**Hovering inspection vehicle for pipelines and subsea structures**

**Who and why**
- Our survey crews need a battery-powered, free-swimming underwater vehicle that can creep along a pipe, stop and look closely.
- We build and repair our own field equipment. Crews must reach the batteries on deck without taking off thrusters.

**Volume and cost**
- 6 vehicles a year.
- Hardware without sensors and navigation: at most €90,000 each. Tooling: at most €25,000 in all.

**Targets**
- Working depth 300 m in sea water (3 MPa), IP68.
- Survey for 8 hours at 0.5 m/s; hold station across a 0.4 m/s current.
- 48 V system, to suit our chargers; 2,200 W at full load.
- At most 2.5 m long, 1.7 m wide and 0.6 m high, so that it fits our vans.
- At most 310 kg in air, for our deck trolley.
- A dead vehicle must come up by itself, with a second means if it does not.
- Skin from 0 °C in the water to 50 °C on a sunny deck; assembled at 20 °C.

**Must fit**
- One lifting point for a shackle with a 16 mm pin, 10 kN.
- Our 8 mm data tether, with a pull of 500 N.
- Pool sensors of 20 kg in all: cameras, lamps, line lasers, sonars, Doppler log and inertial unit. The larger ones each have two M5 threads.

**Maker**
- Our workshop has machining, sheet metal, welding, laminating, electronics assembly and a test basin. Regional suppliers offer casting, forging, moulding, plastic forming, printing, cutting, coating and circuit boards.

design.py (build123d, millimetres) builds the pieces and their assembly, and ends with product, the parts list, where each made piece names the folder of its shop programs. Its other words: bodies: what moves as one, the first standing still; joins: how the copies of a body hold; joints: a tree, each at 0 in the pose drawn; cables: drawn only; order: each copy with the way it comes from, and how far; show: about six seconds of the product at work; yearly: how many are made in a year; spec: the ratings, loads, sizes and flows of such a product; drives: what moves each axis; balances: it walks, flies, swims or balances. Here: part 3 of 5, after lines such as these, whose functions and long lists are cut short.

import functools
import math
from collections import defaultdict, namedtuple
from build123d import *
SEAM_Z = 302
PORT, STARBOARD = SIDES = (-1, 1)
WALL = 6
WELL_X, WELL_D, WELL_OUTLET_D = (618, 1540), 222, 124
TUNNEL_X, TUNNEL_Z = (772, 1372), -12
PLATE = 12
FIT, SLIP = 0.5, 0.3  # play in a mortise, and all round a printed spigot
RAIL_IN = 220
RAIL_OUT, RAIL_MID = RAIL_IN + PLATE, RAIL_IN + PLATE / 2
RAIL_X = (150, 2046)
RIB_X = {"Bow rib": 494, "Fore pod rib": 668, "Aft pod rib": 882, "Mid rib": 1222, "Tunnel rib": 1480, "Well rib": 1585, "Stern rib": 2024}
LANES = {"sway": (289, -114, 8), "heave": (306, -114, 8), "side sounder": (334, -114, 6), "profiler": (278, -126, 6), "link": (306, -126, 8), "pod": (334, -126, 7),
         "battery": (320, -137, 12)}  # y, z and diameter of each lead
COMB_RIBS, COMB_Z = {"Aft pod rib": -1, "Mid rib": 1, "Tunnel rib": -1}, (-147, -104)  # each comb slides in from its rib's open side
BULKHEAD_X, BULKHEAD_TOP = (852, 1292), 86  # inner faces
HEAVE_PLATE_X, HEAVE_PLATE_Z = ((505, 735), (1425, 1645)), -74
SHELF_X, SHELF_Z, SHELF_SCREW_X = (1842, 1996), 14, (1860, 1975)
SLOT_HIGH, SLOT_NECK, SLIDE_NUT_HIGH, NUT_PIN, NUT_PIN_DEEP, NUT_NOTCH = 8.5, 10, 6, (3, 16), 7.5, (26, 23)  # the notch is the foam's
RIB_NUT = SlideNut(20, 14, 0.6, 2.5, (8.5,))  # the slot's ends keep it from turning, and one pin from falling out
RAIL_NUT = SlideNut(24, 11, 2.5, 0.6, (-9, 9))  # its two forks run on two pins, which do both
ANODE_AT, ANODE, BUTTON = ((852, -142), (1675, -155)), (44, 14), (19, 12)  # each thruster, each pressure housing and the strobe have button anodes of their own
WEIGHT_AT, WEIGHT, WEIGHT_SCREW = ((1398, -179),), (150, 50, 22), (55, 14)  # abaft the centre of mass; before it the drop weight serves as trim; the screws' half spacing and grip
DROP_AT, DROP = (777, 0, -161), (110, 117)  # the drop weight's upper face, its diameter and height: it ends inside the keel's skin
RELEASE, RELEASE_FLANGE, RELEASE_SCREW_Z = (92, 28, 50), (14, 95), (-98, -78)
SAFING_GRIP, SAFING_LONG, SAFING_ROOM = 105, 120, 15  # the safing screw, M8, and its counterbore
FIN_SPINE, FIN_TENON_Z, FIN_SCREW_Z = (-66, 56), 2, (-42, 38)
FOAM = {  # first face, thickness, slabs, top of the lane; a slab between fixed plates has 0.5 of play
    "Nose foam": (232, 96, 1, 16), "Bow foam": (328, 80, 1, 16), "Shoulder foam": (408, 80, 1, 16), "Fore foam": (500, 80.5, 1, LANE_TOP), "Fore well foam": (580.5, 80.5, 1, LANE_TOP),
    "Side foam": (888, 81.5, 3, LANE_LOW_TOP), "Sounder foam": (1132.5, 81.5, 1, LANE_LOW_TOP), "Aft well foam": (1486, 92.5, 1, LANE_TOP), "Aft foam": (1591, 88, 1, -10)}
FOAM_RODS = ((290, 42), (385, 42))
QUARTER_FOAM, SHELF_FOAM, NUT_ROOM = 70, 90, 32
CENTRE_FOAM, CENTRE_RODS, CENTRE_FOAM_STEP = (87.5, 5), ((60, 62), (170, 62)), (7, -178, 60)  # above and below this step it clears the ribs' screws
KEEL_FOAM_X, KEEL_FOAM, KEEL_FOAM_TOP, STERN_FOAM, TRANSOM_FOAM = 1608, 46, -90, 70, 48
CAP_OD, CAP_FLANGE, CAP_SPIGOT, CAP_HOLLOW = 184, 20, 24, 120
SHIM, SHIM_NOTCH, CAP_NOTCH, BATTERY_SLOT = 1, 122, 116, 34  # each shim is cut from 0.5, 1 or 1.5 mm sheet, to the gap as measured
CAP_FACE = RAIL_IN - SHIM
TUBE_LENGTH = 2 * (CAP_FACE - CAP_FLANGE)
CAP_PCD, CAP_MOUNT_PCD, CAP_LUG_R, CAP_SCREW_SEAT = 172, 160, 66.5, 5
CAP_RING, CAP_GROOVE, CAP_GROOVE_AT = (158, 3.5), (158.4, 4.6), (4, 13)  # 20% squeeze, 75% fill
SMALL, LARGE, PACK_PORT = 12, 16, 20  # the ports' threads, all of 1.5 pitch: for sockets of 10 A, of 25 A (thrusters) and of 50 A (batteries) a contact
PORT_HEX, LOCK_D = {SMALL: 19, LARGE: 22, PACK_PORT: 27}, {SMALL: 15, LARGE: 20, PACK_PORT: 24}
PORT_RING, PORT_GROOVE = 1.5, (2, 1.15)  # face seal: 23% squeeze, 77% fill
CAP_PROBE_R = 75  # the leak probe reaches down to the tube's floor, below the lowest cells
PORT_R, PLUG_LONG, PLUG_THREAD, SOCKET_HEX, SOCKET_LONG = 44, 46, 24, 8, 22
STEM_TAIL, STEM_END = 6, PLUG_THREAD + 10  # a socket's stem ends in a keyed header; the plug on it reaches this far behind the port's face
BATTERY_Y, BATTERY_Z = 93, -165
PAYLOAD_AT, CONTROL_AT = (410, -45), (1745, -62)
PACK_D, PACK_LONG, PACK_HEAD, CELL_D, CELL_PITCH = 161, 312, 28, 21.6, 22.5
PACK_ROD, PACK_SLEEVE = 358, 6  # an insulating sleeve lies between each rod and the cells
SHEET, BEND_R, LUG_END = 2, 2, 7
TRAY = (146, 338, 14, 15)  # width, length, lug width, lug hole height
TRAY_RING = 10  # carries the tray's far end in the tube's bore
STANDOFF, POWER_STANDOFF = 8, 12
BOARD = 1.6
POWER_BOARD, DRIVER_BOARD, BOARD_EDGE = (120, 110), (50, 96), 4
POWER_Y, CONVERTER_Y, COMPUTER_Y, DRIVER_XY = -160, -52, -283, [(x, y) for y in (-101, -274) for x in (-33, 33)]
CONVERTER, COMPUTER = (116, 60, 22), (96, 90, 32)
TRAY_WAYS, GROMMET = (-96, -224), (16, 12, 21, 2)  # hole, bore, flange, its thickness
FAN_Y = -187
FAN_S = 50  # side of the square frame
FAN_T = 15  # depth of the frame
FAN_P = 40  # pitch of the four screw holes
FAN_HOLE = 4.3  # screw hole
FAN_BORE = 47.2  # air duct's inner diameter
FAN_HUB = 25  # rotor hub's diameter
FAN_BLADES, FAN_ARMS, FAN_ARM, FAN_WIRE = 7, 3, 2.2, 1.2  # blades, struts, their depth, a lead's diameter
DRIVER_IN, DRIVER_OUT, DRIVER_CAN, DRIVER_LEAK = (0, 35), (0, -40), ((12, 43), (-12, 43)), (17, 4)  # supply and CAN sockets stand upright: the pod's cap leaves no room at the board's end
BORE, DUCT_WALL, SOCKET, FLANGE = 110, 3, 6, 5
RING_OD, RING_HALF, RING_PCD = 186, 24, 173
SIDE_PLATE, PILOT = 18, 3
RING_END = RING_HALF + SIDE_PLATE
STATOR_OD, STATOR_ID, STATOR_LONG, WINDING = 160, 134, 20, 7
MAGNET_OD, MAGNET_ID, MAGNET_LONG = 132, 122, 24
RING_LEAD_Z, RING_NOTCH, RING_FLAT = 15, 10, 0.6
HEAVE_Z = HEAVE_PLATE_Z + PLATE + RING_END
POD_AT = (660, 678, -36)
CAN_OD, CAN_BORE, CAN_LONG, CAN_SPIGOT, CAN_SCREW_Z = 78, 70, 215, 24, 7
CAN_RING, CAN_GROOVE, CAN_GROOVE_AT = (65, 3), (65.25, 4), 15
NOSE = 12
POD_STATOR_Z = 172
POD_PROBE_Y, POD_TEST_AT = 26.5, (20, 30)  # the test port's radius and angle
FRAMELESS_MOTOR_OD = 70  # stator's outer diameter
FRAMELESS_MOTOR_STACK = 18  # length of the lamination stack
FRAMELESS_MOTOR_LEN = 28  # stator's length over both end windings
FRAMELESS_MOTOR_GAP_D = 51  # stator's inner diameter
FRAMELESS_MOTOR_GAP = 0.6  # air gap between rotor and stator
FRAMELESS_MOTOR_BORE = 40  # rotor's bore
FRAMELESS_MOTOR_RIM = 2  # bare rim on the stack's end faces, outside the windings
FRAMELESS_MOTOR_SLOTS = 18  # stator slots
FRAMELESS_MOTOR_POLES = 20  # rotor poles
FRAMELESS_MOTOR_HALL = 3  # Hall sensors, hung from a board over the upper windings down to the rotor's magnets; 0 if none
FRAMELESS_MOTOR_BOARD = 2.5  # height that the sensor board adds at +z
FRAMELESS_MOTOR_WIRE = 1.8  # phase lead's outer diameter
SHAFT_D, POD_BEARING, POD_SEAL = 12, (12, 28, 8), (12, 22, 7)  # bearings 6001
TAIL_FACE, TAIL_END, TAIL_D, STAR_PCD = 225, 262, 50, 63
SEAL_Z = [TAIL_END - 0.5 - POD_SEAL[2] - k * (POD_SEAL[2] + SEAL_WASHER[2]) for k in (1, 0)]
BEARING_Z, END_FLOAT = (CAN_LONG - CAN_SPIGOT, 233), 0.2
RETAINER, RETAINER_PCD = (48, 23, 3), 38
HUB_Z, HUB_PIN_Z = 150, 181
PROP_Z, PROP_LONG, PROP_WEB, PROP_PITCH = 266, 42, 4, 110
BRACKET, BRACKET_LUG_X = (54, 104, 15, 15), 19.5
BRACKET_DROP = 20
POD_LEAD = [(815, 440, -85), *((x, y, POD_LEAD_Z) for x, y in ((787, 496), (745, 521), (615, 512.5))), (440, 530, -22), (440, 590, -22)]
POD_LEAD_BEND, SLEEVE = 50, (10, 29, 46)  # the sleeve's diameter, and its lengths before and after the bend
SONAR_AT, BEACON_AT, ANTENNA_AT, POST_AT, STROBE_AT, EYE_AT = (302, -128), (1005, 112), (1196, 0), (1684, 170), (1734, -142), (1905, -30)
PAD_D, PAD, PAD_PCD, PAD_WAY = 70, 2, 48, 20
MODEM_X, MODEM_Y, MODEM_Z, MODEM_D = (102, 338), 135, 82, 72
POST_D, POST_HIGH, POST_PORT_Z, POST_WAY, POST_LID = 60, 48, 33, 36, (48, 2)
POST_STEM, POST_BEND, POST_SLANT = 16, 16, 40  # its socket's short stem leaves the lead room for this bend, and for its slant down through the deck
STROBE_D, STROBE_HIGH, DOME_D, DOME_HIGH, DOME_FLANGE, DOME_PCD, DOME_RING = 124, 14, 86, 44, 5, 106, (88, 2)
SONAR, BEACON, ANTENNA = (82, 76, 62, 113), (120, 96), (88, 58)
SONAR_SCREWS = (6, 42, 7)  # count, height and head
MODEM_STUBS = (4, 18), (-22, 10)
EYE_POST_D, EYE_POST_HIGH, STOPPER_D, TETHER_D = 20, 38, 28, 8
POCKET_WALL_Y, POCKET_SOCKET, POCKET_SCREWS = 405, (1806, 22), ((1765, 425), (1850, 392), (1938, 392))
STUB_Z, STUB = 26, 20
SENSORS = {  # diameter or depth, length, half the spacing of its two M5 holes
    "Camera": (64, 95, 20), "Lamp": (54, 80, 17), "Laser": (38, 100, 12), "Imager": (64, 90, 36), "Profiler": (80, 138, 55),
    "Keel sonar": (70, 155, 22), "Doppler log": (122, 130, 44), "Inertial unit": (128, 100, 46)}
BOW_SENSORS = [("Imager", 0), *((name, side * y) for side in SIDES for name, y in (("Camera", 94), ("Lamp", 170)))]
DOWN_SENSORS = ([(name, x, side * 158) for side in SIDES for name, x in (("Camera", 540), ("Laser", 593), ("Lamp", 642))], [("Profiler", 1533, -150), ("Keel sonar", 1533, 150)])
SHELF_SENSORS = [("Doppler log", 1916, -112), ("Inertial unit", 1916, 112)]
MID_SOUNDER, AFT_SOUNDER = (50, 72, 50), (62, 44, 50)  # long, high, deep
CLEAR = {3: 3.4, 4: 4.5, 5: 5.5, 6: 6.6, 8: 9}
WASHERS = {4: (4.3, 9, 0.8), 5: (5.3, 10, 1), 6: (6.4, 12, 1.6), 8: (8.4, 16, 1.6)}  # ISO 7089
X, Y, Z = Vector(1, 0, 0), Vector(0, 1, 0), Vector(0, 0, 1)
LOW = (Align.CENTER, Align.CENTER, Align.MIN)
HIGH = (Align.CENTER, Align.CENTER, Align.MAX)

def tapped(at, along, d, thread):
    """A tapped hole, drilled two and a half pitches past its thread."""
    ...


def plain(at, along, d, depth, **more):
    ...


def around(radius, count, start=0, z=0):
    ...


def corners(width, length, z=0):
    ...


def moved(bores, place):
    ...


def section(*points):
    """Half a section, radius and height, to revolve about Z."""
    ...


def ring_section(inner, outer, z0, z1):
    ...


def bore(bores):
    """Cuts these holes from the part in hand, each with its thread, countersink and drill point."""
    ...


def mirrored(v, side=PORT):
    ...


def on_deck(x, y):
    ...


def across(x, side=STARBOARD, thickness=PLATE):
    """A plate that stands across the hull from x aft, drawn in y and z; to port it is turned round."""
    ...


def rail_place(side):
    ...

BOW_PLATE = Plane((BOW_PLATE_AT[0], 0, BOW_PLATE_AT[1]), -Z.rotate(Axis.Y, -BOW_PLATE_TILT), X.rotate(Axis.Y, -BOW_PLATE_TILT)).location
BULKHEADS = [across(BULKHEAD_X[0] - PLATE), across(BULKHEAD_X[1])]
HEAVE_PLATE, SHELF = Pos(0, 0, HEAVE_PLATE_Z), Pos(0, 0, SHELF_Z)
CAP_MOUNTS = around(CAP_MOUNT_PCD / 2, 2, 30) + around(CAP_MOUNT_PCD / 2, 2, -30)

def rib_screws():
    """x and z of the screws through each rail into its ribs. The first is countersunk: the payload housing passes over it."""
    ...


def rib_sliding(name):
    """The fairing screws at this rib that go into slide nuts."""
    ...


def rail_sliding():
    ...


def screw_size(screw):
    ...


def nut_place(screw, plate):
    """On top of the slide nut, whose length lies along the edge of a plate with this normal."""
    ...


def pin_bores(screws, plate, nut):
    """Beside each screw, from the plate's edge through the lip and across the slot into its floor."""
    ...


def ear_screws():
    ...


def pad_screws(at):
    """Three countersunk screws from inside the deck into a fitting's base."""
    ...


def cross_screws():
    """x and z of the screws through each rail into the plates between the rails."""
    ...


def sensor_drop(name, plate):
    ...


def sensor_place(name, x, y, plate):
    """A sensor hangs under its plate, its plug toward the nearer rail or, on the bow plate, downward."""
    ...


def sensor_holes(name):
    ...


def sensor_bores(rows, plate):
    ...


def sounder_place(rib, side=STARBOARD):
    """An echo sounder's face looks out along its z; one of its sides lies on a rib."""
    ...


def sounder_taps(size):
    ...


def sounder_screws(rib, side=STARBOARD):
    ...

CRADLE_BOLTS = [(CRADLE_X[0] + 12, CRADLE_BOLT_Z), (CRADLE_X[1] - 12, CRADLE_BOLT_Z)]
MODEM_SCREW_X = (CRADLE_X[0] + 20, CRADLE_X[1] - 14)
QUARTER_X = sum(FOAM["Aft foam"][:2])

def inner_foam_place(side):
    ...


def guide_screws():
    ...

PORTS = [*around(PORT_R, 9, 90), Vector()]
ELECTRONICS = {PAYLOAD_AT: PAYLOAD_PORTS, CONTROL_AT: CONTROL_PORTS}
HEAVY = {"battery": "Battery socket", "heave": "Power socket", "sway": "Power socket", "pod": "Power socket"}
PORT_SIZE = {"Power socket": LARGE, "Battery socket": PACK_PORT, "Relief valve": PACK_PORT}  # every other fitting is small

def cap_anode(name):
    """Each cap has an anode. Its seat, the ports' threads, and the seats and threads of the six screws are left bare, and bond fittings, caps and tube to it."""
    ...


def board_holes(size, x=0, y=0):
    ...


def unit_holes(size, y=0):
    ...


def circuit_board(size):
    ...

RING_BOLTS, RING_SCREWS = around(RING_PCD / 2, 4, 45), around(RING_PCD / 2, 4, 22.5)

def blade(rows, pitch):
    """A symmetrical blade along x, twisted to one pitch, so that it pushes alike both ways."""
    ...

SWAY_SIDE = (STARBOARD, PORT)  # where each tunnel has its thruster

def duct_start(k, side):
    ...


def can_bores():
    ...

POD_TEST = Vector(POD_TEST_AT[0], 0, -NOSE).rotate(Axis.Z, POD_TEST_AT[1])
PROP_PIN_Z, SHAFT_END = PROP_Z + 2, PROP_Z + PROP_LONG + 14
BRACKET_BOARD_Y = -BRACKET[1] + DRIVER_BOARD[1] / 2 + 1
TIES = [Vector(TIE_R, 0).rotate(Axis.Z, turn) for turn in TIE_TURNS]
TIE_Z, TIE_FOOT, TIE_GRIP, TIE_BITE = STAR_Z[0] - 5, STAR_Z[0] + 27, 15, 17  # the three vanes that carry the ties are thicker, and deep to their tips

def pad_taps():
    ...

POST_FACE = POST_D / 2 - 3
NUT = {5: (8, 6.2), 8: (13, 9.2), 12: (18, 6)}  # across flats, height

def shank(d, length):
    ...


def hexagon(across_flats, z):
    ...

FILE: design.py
def make_spring_pin(d, length, wall=0.5):
    with BuildPart() as pin:
        Cylinder(d / 2, length, align=LOW)
        chamfer(pin.edges().filter_by(GeomType.CIRCLE), wall / 2)
        Cylinder(d / 2 - wall, length, align=LOW, mode=Mode.SUBTRACT)
        Box(wall, d, length, align=(Align.CENTER, Align.MAX, Align.MIN), mode=Mode.SUBTRACT)
    return pin.part


def make_grommet():
    hole, inner, outer = (d / 2 for d in GROMMET[:3])
    with BuildPart() as grommet:
        revolve(section((inner, -GROMMET[3]), (outer, -GROMMET[3]), (outer, 0), (hole, 0), (hole, SHEET), (outer, SHEET), (outer, SHEET + GROMMET[3]), (inner, SHEET + GROMMET[3])), Axis.Z)
        rims = grommet.edges().filter_by(GeomType.CIRCLE).group_by(Axis.Z)
        fillet(rims[0] + rims[-1], 0.4 * GROMMET[3])
    return grommet.part


def make_lead_grommet():
    """A long rubber sleeve, bent as it lies on the pod's lead; the foot's channel squeezes it 10%."""
    inside, corner, outside = (Vector(x, y) for x, y, _ in POD_LEAD[1:4])
    with BuildPart() as sleeve:
        with BuildLine() as path:
            FilletPolyline(corner + (inside - corner).normalized() * SLEEVE[1], corner, corner + (outside - corner).normalized() * SLEEVE[2], radius=POD_LEAD_BEND)
        with BuildSketch(Plane(path.line @ 0, z_dir=path.line % 0)):
            Circle(SLEEVE[0] / 2)
            Circle(LANES["pod"][2] / 2, mode=Mode.SUBTRACT)
        sweep(path=path.line)
    return sleeve.part


def make_tether_stopper():
    with BuildPart() as stopper:
        Sphere(STOPPER_D / 2)
        Hole(TETHER_D / 2)
    return stopper.part


def make_nut(d):
    across_flats, high = NUT[d]
    with BuildPart() as nut:
        extrude(hexagon(across_flats, 0), amount=high)
        revolve(section((d / 2, 0), (across_flats / 2, 0), (0.6 * across_flats, 0.06 * across_flats), (0.6 * across_flats, high - 0.06 * across_flats), (across_flats / 2, high), (d / 2, high)), Axis.Z, mode=Mode.INTERSECT)
    return nut.part


def make_rod(d, length, align=HIGH):
    with BuildPart() as rod:
        Cylinder(d / 2, length, align=align)
        chamfer(rod.edges().filter_by(GeomType.CIRCLE), 0.1 * d)
    return rod.part


def make_o_ring(inner, cord):
    with BuildPart() as ring:
        Torus((inner + cord) / 2, cord / 2)
    return ring.part


def make_shaft_seal():
    inner, outer, width = (v / k for v, k in zip(POD_SEAL, (2, 2, 1)))
    with BuildPart() as seal:
        revolve(section((inner + 0.5, 0), (outer, 0), (outer, width), (outer - 1.2, width), (outer - 1.2, 1.5), (inner + 2, 1.5), (inner + 1.5, width - 1), (inner, width - 1), (inner, width - 3)), Axis.Z)
    return seal.part


def make_eye_bolt():
    with BuildPart() as bolt:  # DIN 580 M8
        revolve(section(*shank(8, 13), (4, 0), (10, 0), (10, 2.7), (2.2, 6), (0, 6)), Axis.Z)
        with Locations(Location((0, 0, 18), (90, 0, 0))):
            Torus(14, 4)
    return bolt.part


def make_anode(size, screw):
    with BuildPart() as anode:
        revolve(section((CLEAR[screw] / 2, 0), (size[0] / 2, 0), (0.39 * size[0], size[1]), (CLEAR[screw] / 2, size[1])), Axis.Z)
    return anode.part


def make_trim_weight():
    with BuildPart() as weight:
        Box(*WEIGHT, align=LOW)
        chamfer(weight.edges().group_by(Axis.Z)[-1], 3)
        with Locations(*((k * WEIGHT_SCREW[0], 0, WEIGHT[2]) for k in (-1, 1))):
            CounterBoreHole(CLEAR[6] / 2, 5.5, WEIGHT[2] - WEIGHT_SCREW[1])
    return weight.part


# ---------------------------------------------------------------- bought motors
RING_SLOTS, RING_TOOTH, RING_POLES = 24, 8, 28


def make_ring_stator():
    with BuildPart() as stack:
        with BuildSketch():
            with PolarLocations((STATOR_OD + STATOR_ID) / 4 - 1, RING_SLOTS):
                Rectangle((STATOR_OD - STATOR_ID) / 2, RING_TOOTH)
            Circle(STATOR_ID / 2, mode=Mode.SUBTRACT)
            with BuildSketch():
                Circle(STATOR_OD / 2)
                Circle(STATOR_OD / 2 - 4, mode=Mode.SUBTRACT)
        extrude(amount=STATOR_LONG / 2, both=True)
    return stack.part


def make_ring_windings():
    with BuildPart() as coil:
        with BuildSketch(Plane.YZ.offset(STATOR_ID / 2 + 1)):
            RectangleRounded(2 * RING_TOOTH, STATOR_LONG + 2 * WINDING, 4)
            Rectangle(RING_TOOTH, STATOR_LONG, mode=Mode.SUBTRACT)
        extrude(amount=WINDING)
    with BuildPart() as windings:
        with PolarLocations(0, RING_SLOTS):
            add(coil.part)
        revolve(ring_section(STATOR_ID + 6, STATOR_ID + 12, STATOR_LONG / 2 + 3, STATOR_LONG / 2 + WINDING - 1), Axis.Z)  # the links between the coils
    return windings.part


def make_ring_magnets():
    with BuildPart() as ring:
        revolve(ring_section(MAGNET_ID, MAGNET_OD, -MAGNET_LONG / 2, MAGNET_LONG / 2), Axis.Z)
        with PolarLocations(MAGNET_OD / 2, RING_POLES):
            Box((MAGNET_OD - MAGNET_ID) / 2, 0.5, MAGNET_LONG, mode=Mode.SUBTRACT)  # between the magnets
    return ring.part


def make_frameless_motor_stack():
    with BuildPart() as stack:
        with Locations((0, 0, FRAMELESS_MOTOR_STACK / 2)):
            Cylinder(FRAMELESS_MOTOR_OD / 2, FRAMELESS_MOTOR_STACK)
            Cylinder(FRAMELESS_MOTOR_GAP_D / 2, FRAMELESS_MOTOR_STACK, mode=Mode.SUBTRACT)
        with Locations((0, 0, FRAMELESS_MOTOR_STACK / 2)):
            with PolarLocations(FRAMELESS_MOTOR_GAP_D / 2, FRAMELESS_MOTOR_SLOTS):
                Box(2.4, 1.2, FRAMELESS_MOTOR_STACK, mode=Mode.SUBTRACT)  # slot mouths between the teeth
    return stack.part


def make_frameless_motor_windings():
    tall = (FRAMELESS_MOTOR_LEN - FRAMELESS_MOTOR_STACK) / 2
    outer, inner = FRAMELESS_MOTOR_OD / 2 - FRAMELESS_MOTOR_RIM, FRAMELESS_MOTOR_GAP_D / 2 + 1.3
    with BuildPart() as windings:
        for z in (-tall / 2, FRAMELESS_MOTOR_STACK + tall / 2):
            with Locations((0, 0, z)):
                Cylinder(outer, tall)
                Cylinder(inner, tall, mode=Mode.SUBTRACT)
        ends = windings.edges().filter_by(GeomType.CIRCLE).group_by(Axis.Z)
        chamfer(ends[0] + ends[-1], tall * 0.3)
        for z in (-tall, FRAMELESS_MOTOR_STACK + tall):
            with Locations((0, 0, z)):
                with PolarLocations((outer + inner) / 2, FRAMELESS_MOTOR_SLOTS):
                    Box(outer - inner + 2, 0.5 + FRAMELESS_MOTOR_OD / 150, tall * 1.5, mode=Mode.SUBTRACT)  # between the coils
    return windings.part


def make_frameless_motor_rotor():
    outer = FRAMELESS_MOTOR_GAP_D / 2 - FRAMELESS_MOTOR_GAP
    with BuildPart() as rotor:
        with Locations((0, 0, FRAMELESS_MOTOR_STACK / 2)):
            Cylinder(outer, FRAMELESS_MOTOR_STACK + 4)  # the magnets stand 2 mm out at each end
            Cylinder(FRAMELESS_MOTOR_BORE / 2, FRAMELESS_MOTOR_STACK + 4, mode=Mode.SUBTRACT)
            with PolarLocations(outer, FRAMELESS_MOTOR_POLES):
                Box((outer - FRAMELESS_MOTOR_BORE / 2) * 1.1, 0.5, FRAMELESS_MOTOR_STACK + 4, mode=Mode.SUBTRACT)  # between the magnets
    return rotor.part


def make_frameless_motor_leads():
    top = (FRAMELESS_MOTOR_LEN + FRAMELESS_MOTOR_STACK) / 2
    mid = (FRAMELESS_MOTOR_OD / 2 - FRAMELESS_MOTOR_RIM + FRAMELESS_MOTOR_GAP_D / 2 + 1.3) / 2
    with BuildPart() as leads:
        for k in (-1, 0, 1):  # three phases; the first 15 mm of about 300
            with Locations(Location((0, 0, 0), (0, 0, 180 + (k + 0.5) * 360 / FRAMELESS_MOTOR_SLOTS)) * Location((mid, 0, top + 7.5))):
                Cylinder(FRAMELESS_MOTOR_WIRE / 2, 15)
        if FRAMELESS_MOTOR_HALL:
            with BuildPart(mode=Mode.ADD):
                with Locations((0, 0, top + 0.6)):
                    Cylinder(mid + 2, 1.2)
                    Cylinder(FRAMELESS_MOTOR_GAP_D / 2 + 0.4, 1.2, mode=Mode.SUBTRACT)
                    Box(FRAMELESS_MOTOR_OD, FRAMELESS_MOTOR_OD, 9, align=(Align.MAX, Align.CENTER, Align.CENTER), mode=Mode.SUBTRACT)
                for k in (-1, 0, 1):  # the sensors reach down beside the magnets' ends, 120 electrical degrees apart
                    with Locations(Location((0, 0, 0), (0, 0, k * 240 / FRAMELESS_MOTOR_POLES)) * Location((FRAMELESS_MOTOR_GAP_D / 2 + 0.65, 0, FRAMELESS_MOTOR_STACK + 0.2))):
                        Box(1, 2.8, top + 0.8 - FRAMELESS_MOTOR_STACK, align=(Align.CENTER, Align.CENTER, Align.MIN))
                for k in (-2, -1, 0, 1, 2):
                    with Locations((mid, k * 1.4, top + FRAMELESS_MOTOR_BOARD / 2)):
                        Box(1.2, 1.2, FRAMELESS_MOTOR_BOARD)  # pads of the five thin sensor leads
    return leads.part


# ---------------------------------------------------------------- bought electrics
def port_fitting(head, d=SMALL, header=False, stem=PLUG_THREAD):
    """What is screwed into a port: stem, hexagon and this head."""
    tail = [(0, -stem), (d / 2 - 2, -stem), (d / 2 - 2, STEM_TAIL - stem), (d / 2, STEM_TAIL - stem)]
    with BuildPart() as fitting:
        extrude(hexagon(PORT_HEX[d], 0), amount=SOCKET_HEX)
        revolve(section(*(tail if header else shank(d, stem)), (d / 2, SOCKET_HEX), *head, (0, head[-1][1])), Axis.Z)
        revolve(ring_section(d + 0.5, d + 0.5 + 2 * PORT_GROOVE[0], 0, PORT_GROOVE[1]), Axis.Z, mode=Mode.SUBTRACT)
    return fitting.part


def make_socket(d, stem=PLUG_THREAD):
    lock = LOCK_D[d] / 2
    return port_fitting([(lock, SOCKET_HEX), (lock, SOCKET_LONG - 0.6), (lock - 0.6, SOCKET_LONG)], d, header=True, stem=stem)


def make_vent_plug():
    return port_fitting([(7, SOCKET_HEX), (7, 13), (6, 14)])


def make_relief_valve():
    return port_fitting([(12, SOCKET_HEX), (12, 18), (9, 18), (9, 21), (12.5, 21), (12.5, 27), (11.5, 28)], PACK_PORT)


def make_depth_gauge():
    return port_fitting([(9, SOCKET_HEX), (9, 38), (5, 42)])


def make_key_switch():
    return port_fitting([(9, SOCKET_HEX), (9, 24), (11, 26), (11, 36), (10, 37)], header=True)


def make_plug(d):
    lock = LOCK_D[d] / 2
    with BuildPart() as plug:
        revolve(section((0, SOCKET_LONG), (lock, SOCKET_LONG), (lock, SOCKET_HEX + 2), (lock + 2, SOCKET_HEX + 2), (lock + 2, 28), (lock, 30), (lock, 38), (lock - 2, PLUG_LONG), (0, PLUG_LONG)), Axis.Z)
    return plug.part


def make_stem_plug(d):
    """Slim enough to pass through the port's own thread."""
    tail, mouth, end = d / 2 - 2, STEM_TAIL - 0.5 - PLUG_THREAD, -STEM_END
    with BuildPart() as plug:
        revolve(section((0, end), (tail, end), (tail + 1, end + 2), (tail + 1, mouth), (tail, mouth), (tail, -PLUG_THREAD), (0, -PLUG_THREAD)), Axis.Z)
    return plug.part


RELEASE_X = BULKHEAD_X[0] - PLATE
RELEASE_STUB = Vector(RELEASE_X - RELEASE[0] + 12, 0, DROP_AT[2] + RELEASE[2])
SAFING_TAP = tapped(DROP_AT, Z, 8, SAFING_LONG - SAFING_GRIP + 3)


def make_weight_release():
    """A magnet in its underside, round the safing screw's socket, holds the weight; a pulse through its coil lets go."""
    with BuildPart() as release:
        with Locations((RELEASE_X, 0, DROP_AT[2])):
            Box(*RELEASE, align=(Align.MAX, Align.CENTER, Align.MIN))
            fillet(release.edges().filter_by(Axis.Z).group_by(Axis.X)[0], 8)
            Box(RELEASE_FLANGE[0], RELEASE[1], RELEASE_FLANGE[1], align=(Align.MAX, Align.CENTER, Align.MIN))
        with Locations(RELEASE_STUB):
            Cone(7, 5, 6, align=LOW)
        bore([plain((RELEASE_X - RELEASE_FLANGE[0], 0, z), X, CLEAR[6], RELEASE_FLANGE[0] + 1) for z in RELEASE_SCREW_Z] + [SAFING_TAP])
    return release.part


def make_battery_pack():
    """Four layers of 21700 cells between holder discs; management board, fuse and contactor stand on the first."""
    layer = PACK_LONG / 4
    with BuildPart() as pack:
        with BuildSketch(Plane.XY.offset(-PACK_HEAD)):
            with Locations(*(Vector(a + b / 2, b * math.sqrt(3) / 2).rotate(Axis.Z, 30) * CELL_PITCH for a in range(-3, 4) for b in range(-3, 4) if abs(a + b) < 4)):
                Circle(CELL_D / 2)
        extrude(amount=-PACK_LONG)
        with Locations(*((0, 0, -PACK_HEAD - min(max(k * layer, 4), PACK_LONG - 4)) for k in range(5))):
            Cylinder(PACK_D / 2, 8)
        with Locations(*around(CAP_LUG_R, 2)):
            Cylinder(6, PACK_HEAD, align=HIGH)
            Cylinder(PACK_SLEEVE / 2, PACK_HEAD + PACK_LONG, align=HIGH)
            Cylinder(CLEAR[5] / 2, PACK_HEAD + PACK_LONG, align=HIGH, mode=Mode.SUBTRACT)
        with Locations((0, 0, -PACK_HEAD)):
            Box(96, 84, 10, align=LOW)
            with Locations((0, 24, 0)):
                Cylinder(16, 26, align=LOW)
    return pack.part


def unit_taps(size):
    return [tapped(p, Z, 3, 8) for p in unit_holes(size)]


def boxed_unit(size):
    with BuildPart() as unit:
        Box(*size, align=LOW)
        fillet(unit.edges().filter_by(Axis.Z), 3)
        with Locations((0, 0, size[2])):
            with GridLocations(0, 6, 1, size[1] // 6 - 1):
                Box(size[0], 2.5, 3, align=HIGH, mode=Mode.SUBTRACT)  # cooling ribs
        bore(unit_taps(size))
    return unit.part


def make_converter():
    return boxed_unit(CONVERTER)


def make_computer():
    return boxed_unit(COMPUTER)

def make_network_switch():
    with BuildPart() as switch:
        add(circuit_board(DRIVER_BOARD))
        with Locations((0, 0, BOARD)):
            Box(22, 22, 5, align=LOW)
            with GridLocations(0, -2 * DRIVER_OUT[1], 1, 2):
                Box(32, 12, 9, align=LOW)
    return switch.part


def make_fan_frame():
    with BuildPart() as frame:
        with BuildSketch():
            RectangleRounded(FAN_S, FAN_S, (FAN_S - FAN_P) * 0.42)
            Circle(FAN_BORE / 2, mode=Mode.SUBTRACT)
            with GridLocations(FAN_P, FAN_P, 2, 2):
                Circle(FAN_HOLE / 2, mode=Mode.SUBTRACT)
        extrude(amount=FAN_T)
        Cylinder(FAN_HUB / 2, FAN_ARM, align=LOW)  # the motor's base
        with PolarLocations((FAN_BORE + FAN_HUB) / 4, FAN_ARMS, -90):
            Box((FAN_BORE - FAN_HUB) / 2 + 1, 2 * FAN_WIRE + 1.4, FAN_ARM, align=LOW)
    return frame.part


def make_fan_rotor():
    low, high = FAN_ARM + 0.4, FAN_T - 0.5
    with BuildPart() as rotor:
        one = blade([(FAN_HUB / 2 - 2, 11, 1.5), (FAN_BORE / 2, 16, 1.3)], 70)
        with Locations((0, 0, (low + high) / 2)):
            with PolarLocations(0, FAN_BLADES):
                add(one)
            Cylinder(FAN_BORE / 2 - 0.7, high - low, mode=Mode.INTERSECT)
            Cylinder(FAN_HUB / 2, high - low)
    return rotor.part


def make_leak_probe():
    with BuildPart() as probe:
        Box(24, 10, 3, align=LOW)
    return probe.part


def sensor_taps(name):
    return [tapped(p, -Z, 5, 10) for p in sensor_holes(name)]


def sensor(name, window):
    """A sensor's case under its mounting face, with its window at the far end and its lead's stub toward x."""
    depth, length, half = SENSORS[name]
    with BuildPart() as case:
        with BuildSketch():
            if 2 * half < depth:
                Circle(depth / 2)
            else:
                RectangleRounded(depth, 2 * half + 24, 12)
        extrude(amount=-length)
        chamfer(case.edges().group_by(Axis.Z)[0], 3)
        with Locations((0, 0, -length)):
            Cylinder(window / 2, 2, align=LOW, mode=Mode.SUBTRACT)
        with Locations(Plane.YZ.offset(depth / 2 - 2).location * Pos(0, -STUB_Z)):
            Cone(8, 5, STUB + 2, align=LOW)
        bore(sensor_taps(name))
    return case.part


def make_camera():
    return sensor("Camera", 44)


def make_lamp():
    return sensor("Lamp", 40)


def make_laser():
    return sensor("Laser", 16)


def make_imager():
    return sensor("Imager", 50)


def make_profiler():
    return sensor("Profiler", 64)


def make_keel_sonar():
    return sensor("Keel sonar", 20)


def make_inertial_unit():
    return sensor("Inertial unit", 60)


def make_doppler_log():
    with BuildPart() as log:
        add(sensor("Doppler log", 10))
        with Locations((0, 0, -SENSORS["Doppler log"][1])):
            with PolarLocations(32, 4, 45):
                Cylinder(20, 2, align=LOW, mode=Mode.SUBTRACT)  # four transducers
    return log.part


SOUNDER_STUB = 10


def sounder(size):
    with BuildPart() as case:
        Box(*size, align=HIGH)
        chamfer(case.edges().group_by(Axis.Z)[-1], 1.5)
        with Locations((0, 0, -size[2])):
            Cylinder(6, SOUNDER_STUB, align=HIGH)
        bore(sounder_taps(size))
    return case.part


def make_side_sounder():
    return sounder(MID_SOUNDER)


def make_stern_sounder():
    return sounder(AFT_SOUNDER)


def make_deck_sonar():
    base, head, waist, high = SONAR[0] / 2, SONAR[1] / 2, *SONAR[2:]
    with BuildPart() as sonar:
        revolve(section((0, 0), (base, 0), (base, waist - 8), (base + 2, waist - 8), (base + 2, waist - 2), (head, waist), (head, high), (0, high)), Axis.Z)
        fillet(sonar.edges().group_by(Axis.Z)[-1], 6)
        revolve(ring_section(2 * head - 30, 2 * head - 24, high - 2, high), Axis.Z, mode=Mode.SUBTRACT)  # round the boot's cap
        revolve(ring_section(2 * head - 3, 2 * base, high - 24, high - 21), Axis.Z, mode=Mode.SUBTRACT)  # the boot's seam
        with BuildSketch(Plane((1 - base, 0, 30), Y, -X)):  # the oil filler
            RegularPolygon(7, 6)
        extrude(amount=7)
        count, z, screw = SONAR_SCREWS
        with Locations(*(Plane(p, z_dir=(p.X, p.Y, 0)) for p in around(base - 1, count, 0, z))):  # the screws that hold the base to the head
            Cylinder(screw / 2, 3, align=LOW)
        with BuildLine(Plane.XZ) as loop:  # the link between its two ports
            FilletPolyline((base - 4, waist - 8), (base + 48, waist - 8), (base + 48, 20), (base - 4, 20), radius=12)
        with BuildSketch(Plane(loop.line @ 0, z_dir=loop.line % 0)):
            Circle(3.5)
        sweep(path=loop.line)
        with Locations(Plane.YZ.offset(base - 3).location * Pos(0, 20)):
            Cylinder(9, 26, align=LOW)
        bore(pad_taps())
    return sonar.part


def dome(d, high):
    with BuildPart() as part:
        with Locations((0, 0, high - d / 2)):
            Sphere(d / 2)
        split(bisect_by=Plane.XY)
        bore(pad_taps())
    return part.part


def make_beacon():
    return dome(*BEACON)


def make_antenna():
    return dome(*ANTENNA)


def make_strobe_dome():
    outer, centre, groove = DOME_D / 2, DOME_HIGH - DOME_D / 2, DOME_RING[0] / 2
    with BuildPart() as cover:
        with Locations((0, 0, centre)):
            Sphere(outer)
        split(bisect_by=Plane.XY)
        Cylinder(STROBE_D / 2 - 3, DOME_FLANGE, align=LOW)
        with Locations((0, 0, centre)):
            Sphere(outer - 5, mode=Mode.SUBTRACT)
        revolve(ring_section(2 * groove - 0.4, 2 * groove + 5.2, 0, 0.78 * DOME_RING[1]), Axis.Z, mode=Mode.SUBTRACT)
        bore([plain(p, -Z, CLEAR[4], DOME_FLANGE + 1) for p in around(DOME_PCD / 2, 6, 0, DOME_FLANGE)])
    return cover.part


def make_strobe_lamp():
    with BuildPart() as lamp:
        revolve(section((0, 0), (27, 0), (27, 2), (14, 2), (14, 16), (8, 16), (8, 30), (5, 34), (0, 34)), Axis.Z)
        bore([plain(p, -Z, CLEAR[3], 3) for p in around(20, 2, 90, 2)])
    return lamp.part


def modem_taps():
    return [tapped((x, 0, -MODEM_D / 2), Z, 5, 12) for x in MODEM_SCREW_X]


def make_modem():
    (x0, x1), r = MODEM_X, MODEM_D / 2
    with BuildPart() as modem:
        with BuildSketch():
            Polygon((x0, 0), (x0, r - 6), (x0 + 4, r), (x0 + 16, r), (x0 + 16, r - 1.5), (x0 + 19, r - 1.5), (x0 + 19, r), (x0 + 50, r),
                    (x0 + 56, r - 3), (x0 + 74, r - 3), (x0 + 78, r), (x1 - 2, r), (x1, r - 2), (x1, 0), align=None)
        revolve(axis=Axis.X)
        with Locations(Plane.YZ.offset(x1)):
            with Locations(MODEM_STUBS[0]):
                Cone(9, 5, 56, align=LOW)
            with Locations(MODEM_STUBS[1]):
                Cone(5, 3, 48, align=LOW)
        bore(modem_taps())
    return modem.part


# ---------------------------------------------------------------- assembly
AFLOAT = Pos(0, 0, SEAM_Z) * Rot(0, 0, 90)
OVER_X, OVER_Y = Rot(180, 0, 0), Rot(0, 180, 0)
PLACES, BODIES, JOINS, JOINTS, DRIVES, ORDER, CABLES = defaultdict(list), {"hull": []}, [], [], [], [], []


def way(place, v=Z):
    return (place * Pos(v)).position - place.position


def numbers(v):
    return [round(c, 4) + 0.0 for c in v]


def seat(at, along):
    """The place of a screw that is driven along this way."""
    return Plane(at, z_dir=-Vector(along)).location


def seats(bores, place=Location()):
    return [seat(b.at + b.along * b.under, b.along) for b in moved(bores, place)]


def put(piece, place, body=None):
    PLACES[piece].append(AFLOAT * place)
    name = f"{piece}-{len(PLACES[piece])}"
    if body:
        BODIES.setdefault(body, []).append(name)
    return name


def step(steps, names, comes_from, travel):
    steps.append({"put": names, "from": numbers(way(AFLOAT, comes_from)), "travel": travel} if steps else {"put": names})


def fit(steps, piece, place, comes_from=None, travel=60, body=None, **joined):
    """One copy in its place; it comes along its own z unless told otherwise, and may be glued or pressed to another."""
    name = put(piece, place, body)
    step(steps, [name], way(place) if comes_from is None else comes_from, travel)
    JOINS.extend([name, other, kind] for kind, other in joined.items())
    return name


def fasten(steps, piece, places, body=None, travel=None, sense=1):
    """Screws and their like, each along its own axis; those that lie alike go in one step."""
    alike = defaultdict(list)
    for place in places:
        alike[tuple(numbers(way(place) * sense))].append(put(piece, place, body))
    for comes_from, names in alike.items():
        step(steps, names, comes_from, travel or int(piece.split("x")[-1]) + 8)
    return [name for names in alike.values() for name in names]


def fasten_plastic(steps, piece, places, travel):
    """Screws that bear on a plastic piece, each through a washer."""
    d = int(piece.split("M")[-1].split("x")[0])
    fasten(steps, f"Washer M{d}", places, travel=travel)
    fasten(steps, piece, [place * Pos(0, 0, WASHERS[d][2]) for place in places], travel=travel)


PLUGS = {"Bulkhead socket": ("Cable plug", "Stem plug"), "Power socket": ("Power plug", "Power stem plug"), "Battery socket": ("Battery plug", "Battery stem plug")}  # outside, and inside
PORT_RINGS = {SMALL: "Port O-ring", LARGE: "Large port O-ring", PACK_PORT: "Battery port O-ring"}


def fit_ports(steps, piece, places):
    """Fittings in the wall of a dry housing, each on its O-ring."""
    fasten(steps, PORT_RINGS[PORT_SIZE.get(piece, SMALL)], [place * Pos(0, 0, PORT_GROOVE[1] / 2) for place in places], travel=20)
    fasten(steps, piece, places, travel=35)
    if piece in PLUGS:
        fasten(steps, PLUGS[piece][1], places, travel=20, sense=-1)


def fit_button(steps, place):
    fit(steps, "Button anode", place, travel=20)
    fasten(steps, "Screw M5x20", [place * Pos(0, 0, BUTTON[1])])


def fit_slide_nuts(steps, kind, screws, plate, side, holder, comes_from):
    """Each nut is pushed into its slot from the face, and pinned from the edge."""
    nut, flip = {"Rail": RAIL_NUT, "Slide": RIB_NUT}[kind], lambda b: b._replace(at=mirrored(b.at, side), along=mirrored(b.along, side))
    for screw in screws:
        fit(steps, f"{kind} nut M{screw_size(screw)}", nut_place(flip(screw), plate) * Pos(0, 0, -SLIDE_NUT_HIGH), comes_from, 20)
        ends = [seat(b.at + b.along * (b.depth - FIT), b.along) for b in map(flip, pin_bores([screw], plate, nut))]
        JOINS.extend([pin, holder, "press"] for pin in fasten(steps, "Nut pin", ends, travel=25))


def fit_group(steps, name, inner, comes_from, travel):
    ORDER.append({"group": name, "steps": inner})
    step(steps, ["@" + name], comes_from, travel)


def fit_bearing(steps, piece, place, comes_from, travel, body, shaft, join):
    """Its inner ring is fast on the shaft; the outer one slides in its bore."""
    rings = put(piece + " inner", place, body), put(piece + " outer", place)
    step(steps, list(rings), comes_from, travel)
    JOINS.append([rings[0], shaft, join])


def drive(name, place, stator, rotor, rated, peak, rpm):
    JOINTS.append({"name": name, "type": "hinge", "on": "hull", "moves": name, "at": numbers((AFLOAT * place).position), "axis": numbers(way(AFLOAT * place))})
    DRIVES.append({"joint": name, "by": [stator, rotor], "rated": rated, "peak": peak, "speed": 6 * rpm})


def ring_thruster(name, place):
    steps, rotor = [], []
    ring = fit(rotor, "Rotor ring", place, body=name)
    magnets = fit(rotor, "Ring magnets", place, body=name, glue=ring)
    fit(rotor, "Impeller", place, travel=70, body=name, glue=ring)
    housing = fit(steps, "Ring housing", place)
    stator = [put("Ring stator", place), put("Ring windings", place)]
    step(steps, stator, way(place), 60)
    JOINS.append([stator[0], housing, "glue"])
    fit_group(steps, name + " rotor", rotor, way(place), 70)
    for turn in (Location(), OVER_X):
        end = place * turn * Pos(0, 0, RING_HALF)
        fit_bearing(steps, "Ring bearing", end, way(end), 20, name, ring, "glue")
        fit(steps, "Side plate", end, travel=30)
        fasten(steps, "Screw M4x20", [end * Pos(p + Z * (SIDE_PLATE - 6)) for p in RING_SCREWS])
    fit_button(steps, place * seat(X * (RING_FLAT - RING_OD / 2), X))
    drive(name, place, stator[0], magnets, 2, 3, 2100)
    return steps


def fit_board(steps, piece, place, size):
    """A board on four standoffs; its place is on their tops."""
    fit(steps, piece, place, travel=30)
    fasten(steps, "Pan screw M3x6", [place * Pos(p + Z * BOARD) for p in board_holes(size)])


def fit_standoffs(steps, sheet, place, size):
    high = POWER_STANDOFF if size == POWER_BOARD else STANDOFF
    names = fasten(steps, f"Standoff M3x{high}", [place * Pos(p - Z * high) for p in board_holes(size)], sense=-1)
    JOINS.extend([name, sheet, "press"] for name in names)


BRACKET_AT = Plane((0, -BRACKET_DROP, CAN_SPIGOT), X, Y).location
POD_BOARD = BRACKET_AT * Pos(0, BRACKET_BOARD_Y, STANDOFF)
POD_MOTOR = Plane((0, 0, POD_STATOR_Z), -Y, -Z).location
POD_PROBE = Pos(0, POD_PROBE_Y, CAN_SPIGOT)


def pod_place(side):
    return Plane(mirrored(Vector(POD_AT), side), -Y, X).location


def pod_thruster(name, side):
    place = pod_place(side)
    steps, tail, spindle, nose, bracket, aft = [], [], [], [], [], way(place)
    stars = place * Rot(0, 0, 90 - 90 * side)  # their ties lie inboard
    at = lambda z: place * Pos(0, 0, z)
    across_shaft = lambda z: place * Plane((-12, 0, z), z_dir=X).location

    shaft = fit(spindle, "Propeller shaft", place, body=name)
    for z, comes_from, travel in zip(BEARING_Z, (-aft, aft), (60, 100)):
        fit_bearing(spindle, "Pod bearing", at(z), comes_from, travel, name, shaft, "press")
    housing = fit(tail, "Tail housing", place)
    fit(tail, "Pod O-ring", at(CAN_LONG - CAN_GROOVE_AT - CAN_GROOVE[1] / 2), -aft, 20)
    fit_group(tail, name + " spindle", spindle, -aft, 150)
    fit(tail, "Bearing retainer", at(BEARING_Z[0] - RETAINER[2]), -aft)
    fasten(tail, "Screw M3x8", [place * seat(p, Z) for p in around(RETAINER_PCD / 2, 3, 0, BEARING_Z[0] - RETAINER[2])])
    hub = fit(tail, "Rotor hub", place, -aft, body=name)
    fit(tail, "Spring pin", across_shaft(HUB_PIN_Z), body=name, press=hub)
    rotor = fit(tail, "Pod rotor", place * POD_MOTOR, body=name, glue=hub)
    fit(tail, "Shaft seal", at(SEAL_Z[0]), travel=90, press=housing)
    fit(tail, "Seal washer", at(SEAL_Z[0] + POD_SEAL[2]), travel=80)
    fit(tail, "Shaft seal", at(SEAL_Z[1]), travel=80, press=housing)

    sheet = fit(bracket, "Driver bracket", place * BRACKET_AT)
    fit_standoffs(bracket, sheet, place * POD_BOARD, DRIVER_BOARD)
    cap = fit(nose, "Nose cap", place)
    fit(nose, "Pod O-ring", at(CAN_GROOVE_AT + CAN_GROOVE[1] / 2), travel=20)
    fit_ports(nose, "Power socket", [at(-NOSE) * OVER_X])
    fit(nose, "Leak probe", place * POD_PROBE, travel=10, glue=cap)
    fit_group(nose, name + " bracket", bracket, aft, 20)
    fasten(nose, "Screw M4x8", [place * seat((k * BRACKET_LUG_X, BRACKET[3] - BRACKET_DROP, CAN_SPIGOT + SHEET), -Z) for k in (-1, 1)])
    fit_board(nose, "Driver board", place * POD_BOARD, DRIVER_BOARD)

    can = fit(steps, "Motor can", place)
    stator = [put(piece, place * POD_MOTOR) for piece in ("Pod stator", "Pod windings", "Pod motor leads")]
    step(steps, stator, -aft, 180)
    JOINS.append([stator[0], can, "glue"])
    fit(steps, "Lead guard", place, -aft, 180, glue=stator[0])
    fit_group(steps, name + " tail", tail, aft, 90)
    fit_group(steps, name + " nose", nose, -aft, 140)
    fasten(steps, "Sunk screw M4x10", seats(can_bores(), place))
    fasten(steps, "Test screw", [place * seat(POD_TEST, Z)], travel=20)
    fit(steps, "Front star", stars, travel=110)
    fasten_plastic(steps, "Screw M4x16", [place * Pos(p) for p in around(STAR_PCD / 2, 4, 22.5, TAIL_FACE + 9)], travel=50)
    fit(steps, "Spring pin", across_shaft(PROP_PIN_Z), body=name, press=shaft)
    fit(steps, "Propeller", at(PROP_Z), travel=70, body=name)
    fit(steps, "Washer M8", at(PROP_Z + PROP_LONG), travel=25, body=name)
    fit(steps, "Lock nut M8", at(PROP_Z + PROP_LONG + WASHERS[8][2]), travel=25, body=name)
    fit(steps, "Rear star", stars, travel=90)
    fasten(steps, "Tapping screw 4.2x32", [stars * seat(p + Z * (TIE_FOOT - TIE_GRIP), Z) for p in TIES], travel=60)
    drive(name, place, stator[0], rotor, 1.25, 3.5, 2400)
    return steps, can


CAP_ENDS = Pos(0, 0, CAP_FACE), OVER_Y * Pos(0, 0, CAP_FACE)
CAP_END = -CAP_FLANGE - CAP_SPIGOT
PROBE_AT = Pos(0, -CAP_PROBE_R, CAP_END) * OVER_Y
TRAY_AT = Plane((0, -TRAY[3], CAP_FACE + CAP_END), -X, Y).location
POWER_AT, FAN_AT = Pos(0, POWER_Y, POWER_STANDOFF), Pos(0, FAN_Y) * OVER_X  # the fan blows up through the tray, and the air carries the heat to the tube
DRIVERS_AT = [Pos(x, y, SHEET - STANDOFF) * (OVER_X if y > POWER_Y else OVER_Y) for x, y in DRIVER_XY]  # their outputs face the nearer cap


def housing(name, place, caps, fittings, load):
    """A tube between two caps; the first cap carries the load. Fittings: for each cap, its ports by what is screwed into them.
    The wires to the second cap reach 120 mm out of the tube, and are plugged onto its sockets' stems before it goes on."""
    steps = []
    fit(steps, "Pressure tube", place)
    for k, (end, cap, ports) in enumerate(zip(CAP_ENDS, caps, fittings)):
        inner, end = [], place * end
        first = fit(inner, cap, end)
        for z in CAP_GROOVE_AT:
            fit(inner, "Cap O-ring", end * Pos(0, 0, -CAP_FLANGE - z - CAP_GROOVE[1] / 2), -way(end), 30)
        for piece, points in ports.items():
            fit_ports(inner, piece, [end * Pos((-1) ** k * p.X, p.Y) for p in points])
        fit_button(inner, end * Pos(cap_anode(cap)))
        if k == 0:
            fit(inner, "Leak probe", end * PROBE_AT, travel=10, glue=first)
            load(inner, end)
        fit_group(steps, f"{name} cap {k + 1}", inner, way(end), 40 if k else TUBE_LENGTH)
        fasten(steps, "Screw M4x25", [end * Pos(p) for p in around(CAP_PCD / 2, 6, 0, -CAP_SCREW_SEAT)])
    return steps


def mount_housing(steps, name, place, comes_from, inner):
    """A closed housing goes into the finished frame; then a shim and four screws at each end."""
    fit_group(steps, name, inner, comes_from, SEAM_Z)
    for end in CAP_ENDS:
        fit(steps, "Housing shim", place * end * Rot(0, 0, 90 - 90 * comes_from.Z), comes_from, SEAM_Z)
        fasten(steps, "Screw M6x25", [place * end * Pos(p + Z * (SHIM + PLATE)) for p in CAP_MOUNTS])


def battery_place(side):
    return Plane((sum(BULKHEAD_X) / 2, side * BATTERY_Y, BATTERY_Z), Y, X).location


def battery_load(steps, cap):
    fasten(steps, f"Rod M5x{PACK_ROD}", [cap * Pos(p + Z * (CAP_END + 10 - PACK_ROD)) * OVER_X for p in around(CAP_LUG_R, 2)], travel=20)
    fit(steps, "Battery pack", cap * Pos(0, 0, CAP_END), -way(cap), PACK_ROD)
    fasten(steps, "Lock nut M5", [cap * Pos(p + Z * (CAP_END - PACK_HEAD - PACK_LONG)) * OVER_X for p in around(CAP_LUG_R, 2)], travel=15)


def tube_place(at):
    return Plane((at[0], 0, at[1]), X, -Y).location


def tray_load(name, at, top, under):
    def load(steps, cap):
        inner, tray = [], tube_place(at) * TRAY_AT
        sheet = fit(inner, "Equipment tray", tray)
        boards = [(top, tray * POWER_AT, POWER_BOARD), *((piece, tray * place, DRIVER_BOARD) for piece, place in zip(under, DRIVERS_AT))]
        for piece, place, size in boards:
            fit_standoffs(inner, sheet, place, size)
        nuts = fasten(inner, "Clinch nut M4", [tray * Pos(p + Y * FAN_Y) for p in corners(FAN_P, FAN_P, SHEET)], travel=10)
        JOINS.extend([nut, sheet, "press"] for nut in nuts)
        for y in TRAY_WAYS:
            fit(inner, "Grommet", tray * Pos(0, y), travel=10)
        step(inner, [put(piece, tray * FAN_AT) for piece in ("Fan frame", "Fan rotor")], way(tray * FAN_AT), 20)
        fasten(inner, "Screw M4x20", [tray * FAN_AT * Pos(p) for p in corners(FAN_P, FAN_P, FAN_T)])
        ring = tray * Plane((0, -TRAY[1] - TRAY_RING, TRAY[3]), X, Y).location
        fit(inner, "Tray ring", ring, -way(ring), 20)
        fasten(inner, "Screw M5x12", [ring * Pos(p) for p in around(CAP_LUG_R, 2, 0, TRAY_RING + SHEET)])
        for piece, size, y in (("Converter", CONVERTER, CONVERTER_Y), ("Computer", COMPUTER, COMPUTER_Y)):
            fit(inner, piece, tray * Pos(0, y, SHEET))
            fasten(inner, "Screw M3x8", [tray * seat(p, Z) for p in unit_holes(size, y)])
        for board in boards:
            fit_board(inner, *board)
        fit_group(steps, name + " tray", inner, -way(cap), 20)
        fasten(steps, "Screw M5x12", [cap * seat(p, Z) for p in around(CAP_LUG_R, 2, 0, CAP_END - SHEET)])
    return load


def port_fittings(at):
    fittings = [defaultdict(list), defaultdict(list)]
    for point, uses in zip(PORTS, ELECTRONICS[at]):
        for ports, use in zip(fittings, uses):
            ports[use if use[0].isupper() else HEAVY.get(use, "Bulkhead socket")].append(point)
    return fittings


def fit_sensors(steps, rows, plate):
    for name, x, y in rows:
        place, drop = sensor_place(name, x, y, plate), sensor_drop(name, plate)
        if drop:
            fasten(steps, f"Spacer {drop}", [place * Pos(p) for p in sensor_holes(name)], travel=20, sense=-1)
        fit(steps, name, place, -way(plate), SHELF_FOAM + 10)
        fasten(steps, f"Screw M5x{drop + 20}", seats(sensor_bores([(name, x, y)], plate), plate))


def heave_place(k):
    return Plane((WELL_X[k], 0, HEAVE_Z), Y * SWAY_SIDE[k], -Z).location


def sway_place(k):
    return Plane((TUNNEL_X[k], SWAY_SIDE[k] * (RAIL_OUT + RING_END), TUNNEL_Z), X - Z, Y * SWAY_SIDE[k]).location


END_NAME, SIDE_NAME = ("Fore", "Aft"), {PORT: "port", STARBOARD: "starboard"}


def nozzle_place(k):
    return Pos(WELL_X[k], 0, HEAVE_Z + RING_END)


def heave_unit(k):
    steps, name = [], END_NAME[k].lower() + " heave"
    fit(steps, END_NAME[k] + " heave plate", HEAVE_PLATE)
    fit(steps, END_NAME[k] + " well duct", Pos(WELL_X[k], 0), -Z, 30)
    fasten_plastic(steps, "Screw M5x16", [seat(p + X * WELL_X[k], Z) for p in around(RING_PCD / 2, 4, 0, HEAVE_PLATE_Z - FLANGE)], travel=24)
    fit_sensors(steps, DOWN_SENSORS[k], HEAVE_PLATE)
    fit_group(steps, name + " thruster", ring_thruster(name, heave_place(k)), Z, 20)
    nozzle = fit(steps, "Well nozzle", nozzle_place(k), travel=20)
    fasten_plastic(steps, "Screw M6x100", [nozzle_place(k) * Pos(p + Z * FLANGE) for p in RING_BOLTS], travel=130)
    fit(steps, END_NAME[k] + " well collar", Location(), travel=20, glue=nozzle)
    return steps


def fit_foam(steps, side, names, bed=None):
    """Slabs between two fixed plates are bonded, one on the other, to the first plate; the adhesive takes up their play."""
    for name in names:
        x, thickness, slabs, _ = FOAM[name]
        for k in range(slabs):
            slab = fit(steps, name, across(x + k * thickness, side, thickness), Y * side, 330, **({"glue": bed} if bed else {}))
            bed = bed and slab


def fit_rods(steps, length, x0, x1, places, comes_from):
    """Threaded rods through foam and plates, a wide washer and a lock nut at each end."""
    middle = (x0 + x1) / 2
    fasten(steps, f"Rod M8x{length}", [seat((middle + comes_from * length / 2, y, z), X * -comes_from) for y, z in places], travel=length)
    for piece, out in (("Wide washer M8", 0), ("Lock nut M8", 2)):
        fasten(steps, piece, [seat((x + k * out, y, z), X * -k) for x, k in ((x0, -1), (x1, 1)) for y, z in places], travel=20)


def rod_places(side):
    return [(side * y, z) for y, z in FOAM_RODS]


def side_frame(side):
    steps, ribs = [], {}
    rail = fit(steps, "Rail", rail_place(side))
    fit_slide_nuts(steps, "Rail", rail_sliding(), Y, side, rail, Y * -side)
    for name, x in RIB_X.items():
        ribs[name] = fit(steps, name, across(x - PLATE / 2, side), Y * side, 20)
        fit_slide_nuts(steps, "Slide", rib_sliding(name), X, side, ribs[name], X)
    sunk, *screws = [seat((x, side * RAIL_IN, z), Y * side) for x, z in rib_screws()]
    fasten(steps, "Sunk screw M6x25", [sunk])
    fasten(steps, "Screw M6x25", screws)
    for end in END_NAME:
        fit(steps, end + " inner foam", inner_foam_place(side), Y * -side, 20, glue=rail)
    for piece, name in (("Side sounder", "Mid rib"), ("Stern sounder", "Stern rib")):
        fit(steps, piece, sounder_place(name, side), way(sounder_place(name, side), X), 20)
        fasten(steps, "Sunk screw M5x20", seats(sounder_screws(name, side)))
    for x, z in ANODE_AT:
        fit(steps, "Anode", seat((x, side * RAIL_OUT, z), Y * -side), travel=20)
    fasten(steps, "Screw M6x25", [seat((x, side * (RAIL_OUT + ANODE[1]), z), Y * -side) for x, z in ANODE_AT])
    for x, z in WEIGHT_AT:
        place = Plane((x, side * RAIL_IN, z), X, Y * -side).location
        fit(steps, "Trim weight", place, travel=20)
        fasten(steps, "Screw M6x25", [place * Pos(k * WEIGHT_SCREW[0], 0, WEIGHT_SCREW[1]) for k in (-1, 1)], travel=45)
    fit_foam(steps, side, ("Side foam", "Sounder foam"), ribs["Aft pod rib"])
    fit_rods(steps, 380, RIB_X["Aft pod rib"] - PLATE / 2, RIB_X["Mid rib"] + PLATE / 2, rod_places(side), 1)
    if side == STARBOARD:
        fit(steps, "Modem cradle", Location(), -Y, 20)
        fasten_plastic(steps, "Screw M6x25", [seat((x, RAIL_IN - 15, z), Y) for x, z in CRADLE_BOLTS], travel=130)
    return steps


def fasten_rail(steps, side):
    fasten(steps, "Screw M6x25", [seat((x, side * RAIL_OUT, z), Y * -side) for x, z in cross_screws()], travel=90)


def build_frame(steps):
    bulkhead = fit(steps, "Bulkhead", BULKHEADS[0])
    fit(steps, "Weight release", Location(), -X, 20)
    fasten(steps, "Screw M6x25", [seat((RELEASE_X - RELEASE_FLANGE[0], 0, z), X) for z in RELEASE_SCREW_Z])
    fit(steps, "Lifting fin", Plane((0, PLATE / 2, 0), X, -Y).location, X, 70)
    fasten(steps, "Screw M6x25", [seat((BULKHEAD_X[0] - PLATE, 0, z), X) for z in FIN_SCREW_Z])
    for side in SIDES:
        bed = bulkhead
        for k in range(CENTRE_FOAM[1]):
            bed = fit(steps, "Centre foam", across(BULKHEAD_X[0] + k * CENTRE_FOAM[0], side, CENTRE_FOAM[0]), X, 480, glue=bed)
    fit(steps, "Bulkhead", BULKHEADS[1], travel=40)
    fasten(steps, "Screw M6x25", [seat((BULKHEAD_X[1] + PLATE, 0, z), -X) for z in FIN_SCREW_Z])
    fit_rods(steps, 490, BULKHEAD_X[0] - PLATE, BULKHEAD_X[1] + PLATE, [(side * y, z) for side in SIDES for y, z in CENTRE_RODS], 1)

    fit_group(steps, "port frame", side_frame(PORT), -Y, 40)
    bow, shelf = [], []
    fit(bow, "Bow plate", BOW_PLATE)
    fit_sensors(bow, [(name, 0, y) for name, y in BOW_SENSORS], BOW_PLATE)
    plate = fit(shelf, "Navigation shelf", SHELF)
    fit(shelf, "Eye post", SHELF * Pos(*EYE_AT, PLATE), travel=20)
    fasten(shelf, "Screw M8x20", [SHELF * seat(EYE_AT, Z)])
    fit(shelf, "Shelf foam", SHELF * Pos(0, 0, -SHELF_FOAM), -Z, 20, glue=plate)
    fit_sensors(shelf, SHELF_SENSORS, SHELF)
    between = {"bow sensors": bow, "fore well": heave_unit(0), "aft well": heave_unit(1), "navigation": shelf}
    for name, inner in between.items():
        fit_group(steps, name, inner, Y, 520)
    fasten_rail(steps, PORT)
    keel = fit(steps, "Keel foam", across(KEEL_FOAM_X), -Z, 220)
    fit_group(steps, "starboard frame", side_frame(STARBOARD), Y, 150)
    fasten_rail(steps, STARBOARD)
    stern = []
    slab = fit(stern, "Stern foam", across(RAIL_X[1]))
    fit(stern, "Transom foam", across(RAIL_X[1] - TRANSOM_FOAM), -X, 20, glue=slab)
    fit_group(steps, "stern foam", stern, X, 70)
    JOINS.extend([foam_slab, f"Rail-{k}", "glue"] for foam_slab in (keel, slab) for k in (1, 2))


def build_housings(steps):
    for side in SIDES:
        name, place = SIDE_NAME[side] + " battery", battery_place(side)
        mount_housing(steps, name, place, -Z, housing(name, place, ["Battery cap"] * 2, [{"Battery socket": PORTS[-1:]}, {"Relief valve": PORTS[-1:]}], battery_load))
    fasten(steps, "Battery plug", [battery_place(side) * CAP_ENDS[0] for side in SIDES], travel=20)
    fit(steps, "Weight guide", Location(), -Z, 100)
    fasten_plastic(steps, "Screw M5x20", seats(guide_screws()), travel=30)
    for name, at, caps, boards in (("payload", PAYLOAD_AT, ["Connector cap"] * 2, ("Payload board", ["Network switch"])),
                                   ("control", CONTROL_AT, ["Port control cap", "Starboard control cap"], ("Power board", ["Driver board"] * 4))):
        mount_housing(steps, name + " housing", tube_place(at), Z, housing(name, tube_place(at), caps, port_fittings(at), tray_load(name, at, *boards)))
    for side in SIDES:
        for socket, (piece, _) in PLUGS.items():
            fasten(steps, piece, [seat((x + p.X, side * CAP_FACE, z + p.Y), Y * -side) for x, z in ELECTRONICS for p in port_fittings((x, z))[side > 0][socket]], travel=20)


def build_sides(steps):
    """When the housings are screwed in: this foam stands before their screws."""
    for k, side in enumerate(SIDES, 1):
        fit_foam(steps, side, ("Nose foam", "Bow foam", "Shoulder foam", "Aft foam"))
        fit_foam(steps, side, ("Fore foam", "Fore well foam"), f"Bow rib-{k}")
        fit_foam(steps, side, ("Aft well foam",), f"Tunnel rib-{k}")
        fit_rods(steps, 475, FOAM["Nose foam"][0], RIB_X["Fore pod rib"] + PLATE / 2, rod_places(side), -1)
        fit_rods(steps, 235, RIB_X["Tunnel rib"] - PLATE / 2, QUARTER_X, rod_places(side), 1)
        fit(steps, "Quarter foam", across(QUARTER_X, side, QUARTER_FOAM), X, 30, glue=f"Aft foam-{k}")


def build_tunnels(steps):
    for k, x in enumerate(TUNNEL_X):
        driven, name = SWAY_SIDE[k], END_NAME[k].lower() + " sway"
        fit(steps, "Tunnel tube", Plane((x, -driven * (RAIL_MID - 0.2), TUNNEL_Z), X, Y * driven).location, travel=800)
        fit_group(steps, name + " thruster", ring_thruster(name, sway_place(k)), Y * driven, 330)
        for side in SIDES:
            inner = []
            duct = fit(inner, f"{END_NAME[k]} {SIDE_NAME[side]} duct", Location())
            for b in ear_screws() if k == 0 else []:
                fit(inner, "Insert M6x10", seat(mirrored(b.at + b.along * (b.under + WALL + 0.7), side), mirrored(b.along, side)), travel=20, press=duct)
            fit_group(steps, f"{name} {SIDE_NAME[side]} duct", inner, Y * side, 330)
            bolts = [seat((x + p.X, side * (duct_start(k, side) + FLANGE), TUNNEL_Z + p.Y), Y * -side) for p in around(RING_PCD / 2, 4)]
            fasten_plastic(steps, "Screw M6x100" if side == driven else "Screw M6x16", bolts, travel=330)


def build_combs(steps):
    """When the leads are threaded, plug first, through the ribs' windows and the foam's lane."""
    for k, side in enumerate(SIDES, 1):
        for name, way_in in COMB_RIBS.items():
            fit(steps, "Cable comb", across(RIB_X[name] - PLATE / 2, side), X * way_in, 20, glue=f"{name}-{k}")


def gear_place(at):
    return on_deck(*at) * Pos(0, 0, PAD - 0.3)  # the pad is squeezed 15%


EYE = Vector(*EYE_AT, SHELF_Z + PLATE + EYE_POST_HIGH + 18)
POST_PORT = gear_place(POST_AT) * Plane((POST_FACE, 0, POST_PORT_Z), Y, X).location
POST_STEM_SHORT = PLUG_THREAD - POST_STEM


def fit_gear(steps, piece, at):
    fit(steps, "Deck pad", on_deck(*at) * Pos(0, 0, -0.15), travel=10)
    fit(steps, piece, gear_place(at), travel=10)
    fasten(steps, "Sunk screw M5x16", seats(pad_screws(at)))


def quarter_port(side):
    return seat((POCKET_SOCKET[0], side * POCKET_WALL_Y, POCKET_SOCKET[1]), Y * -side)
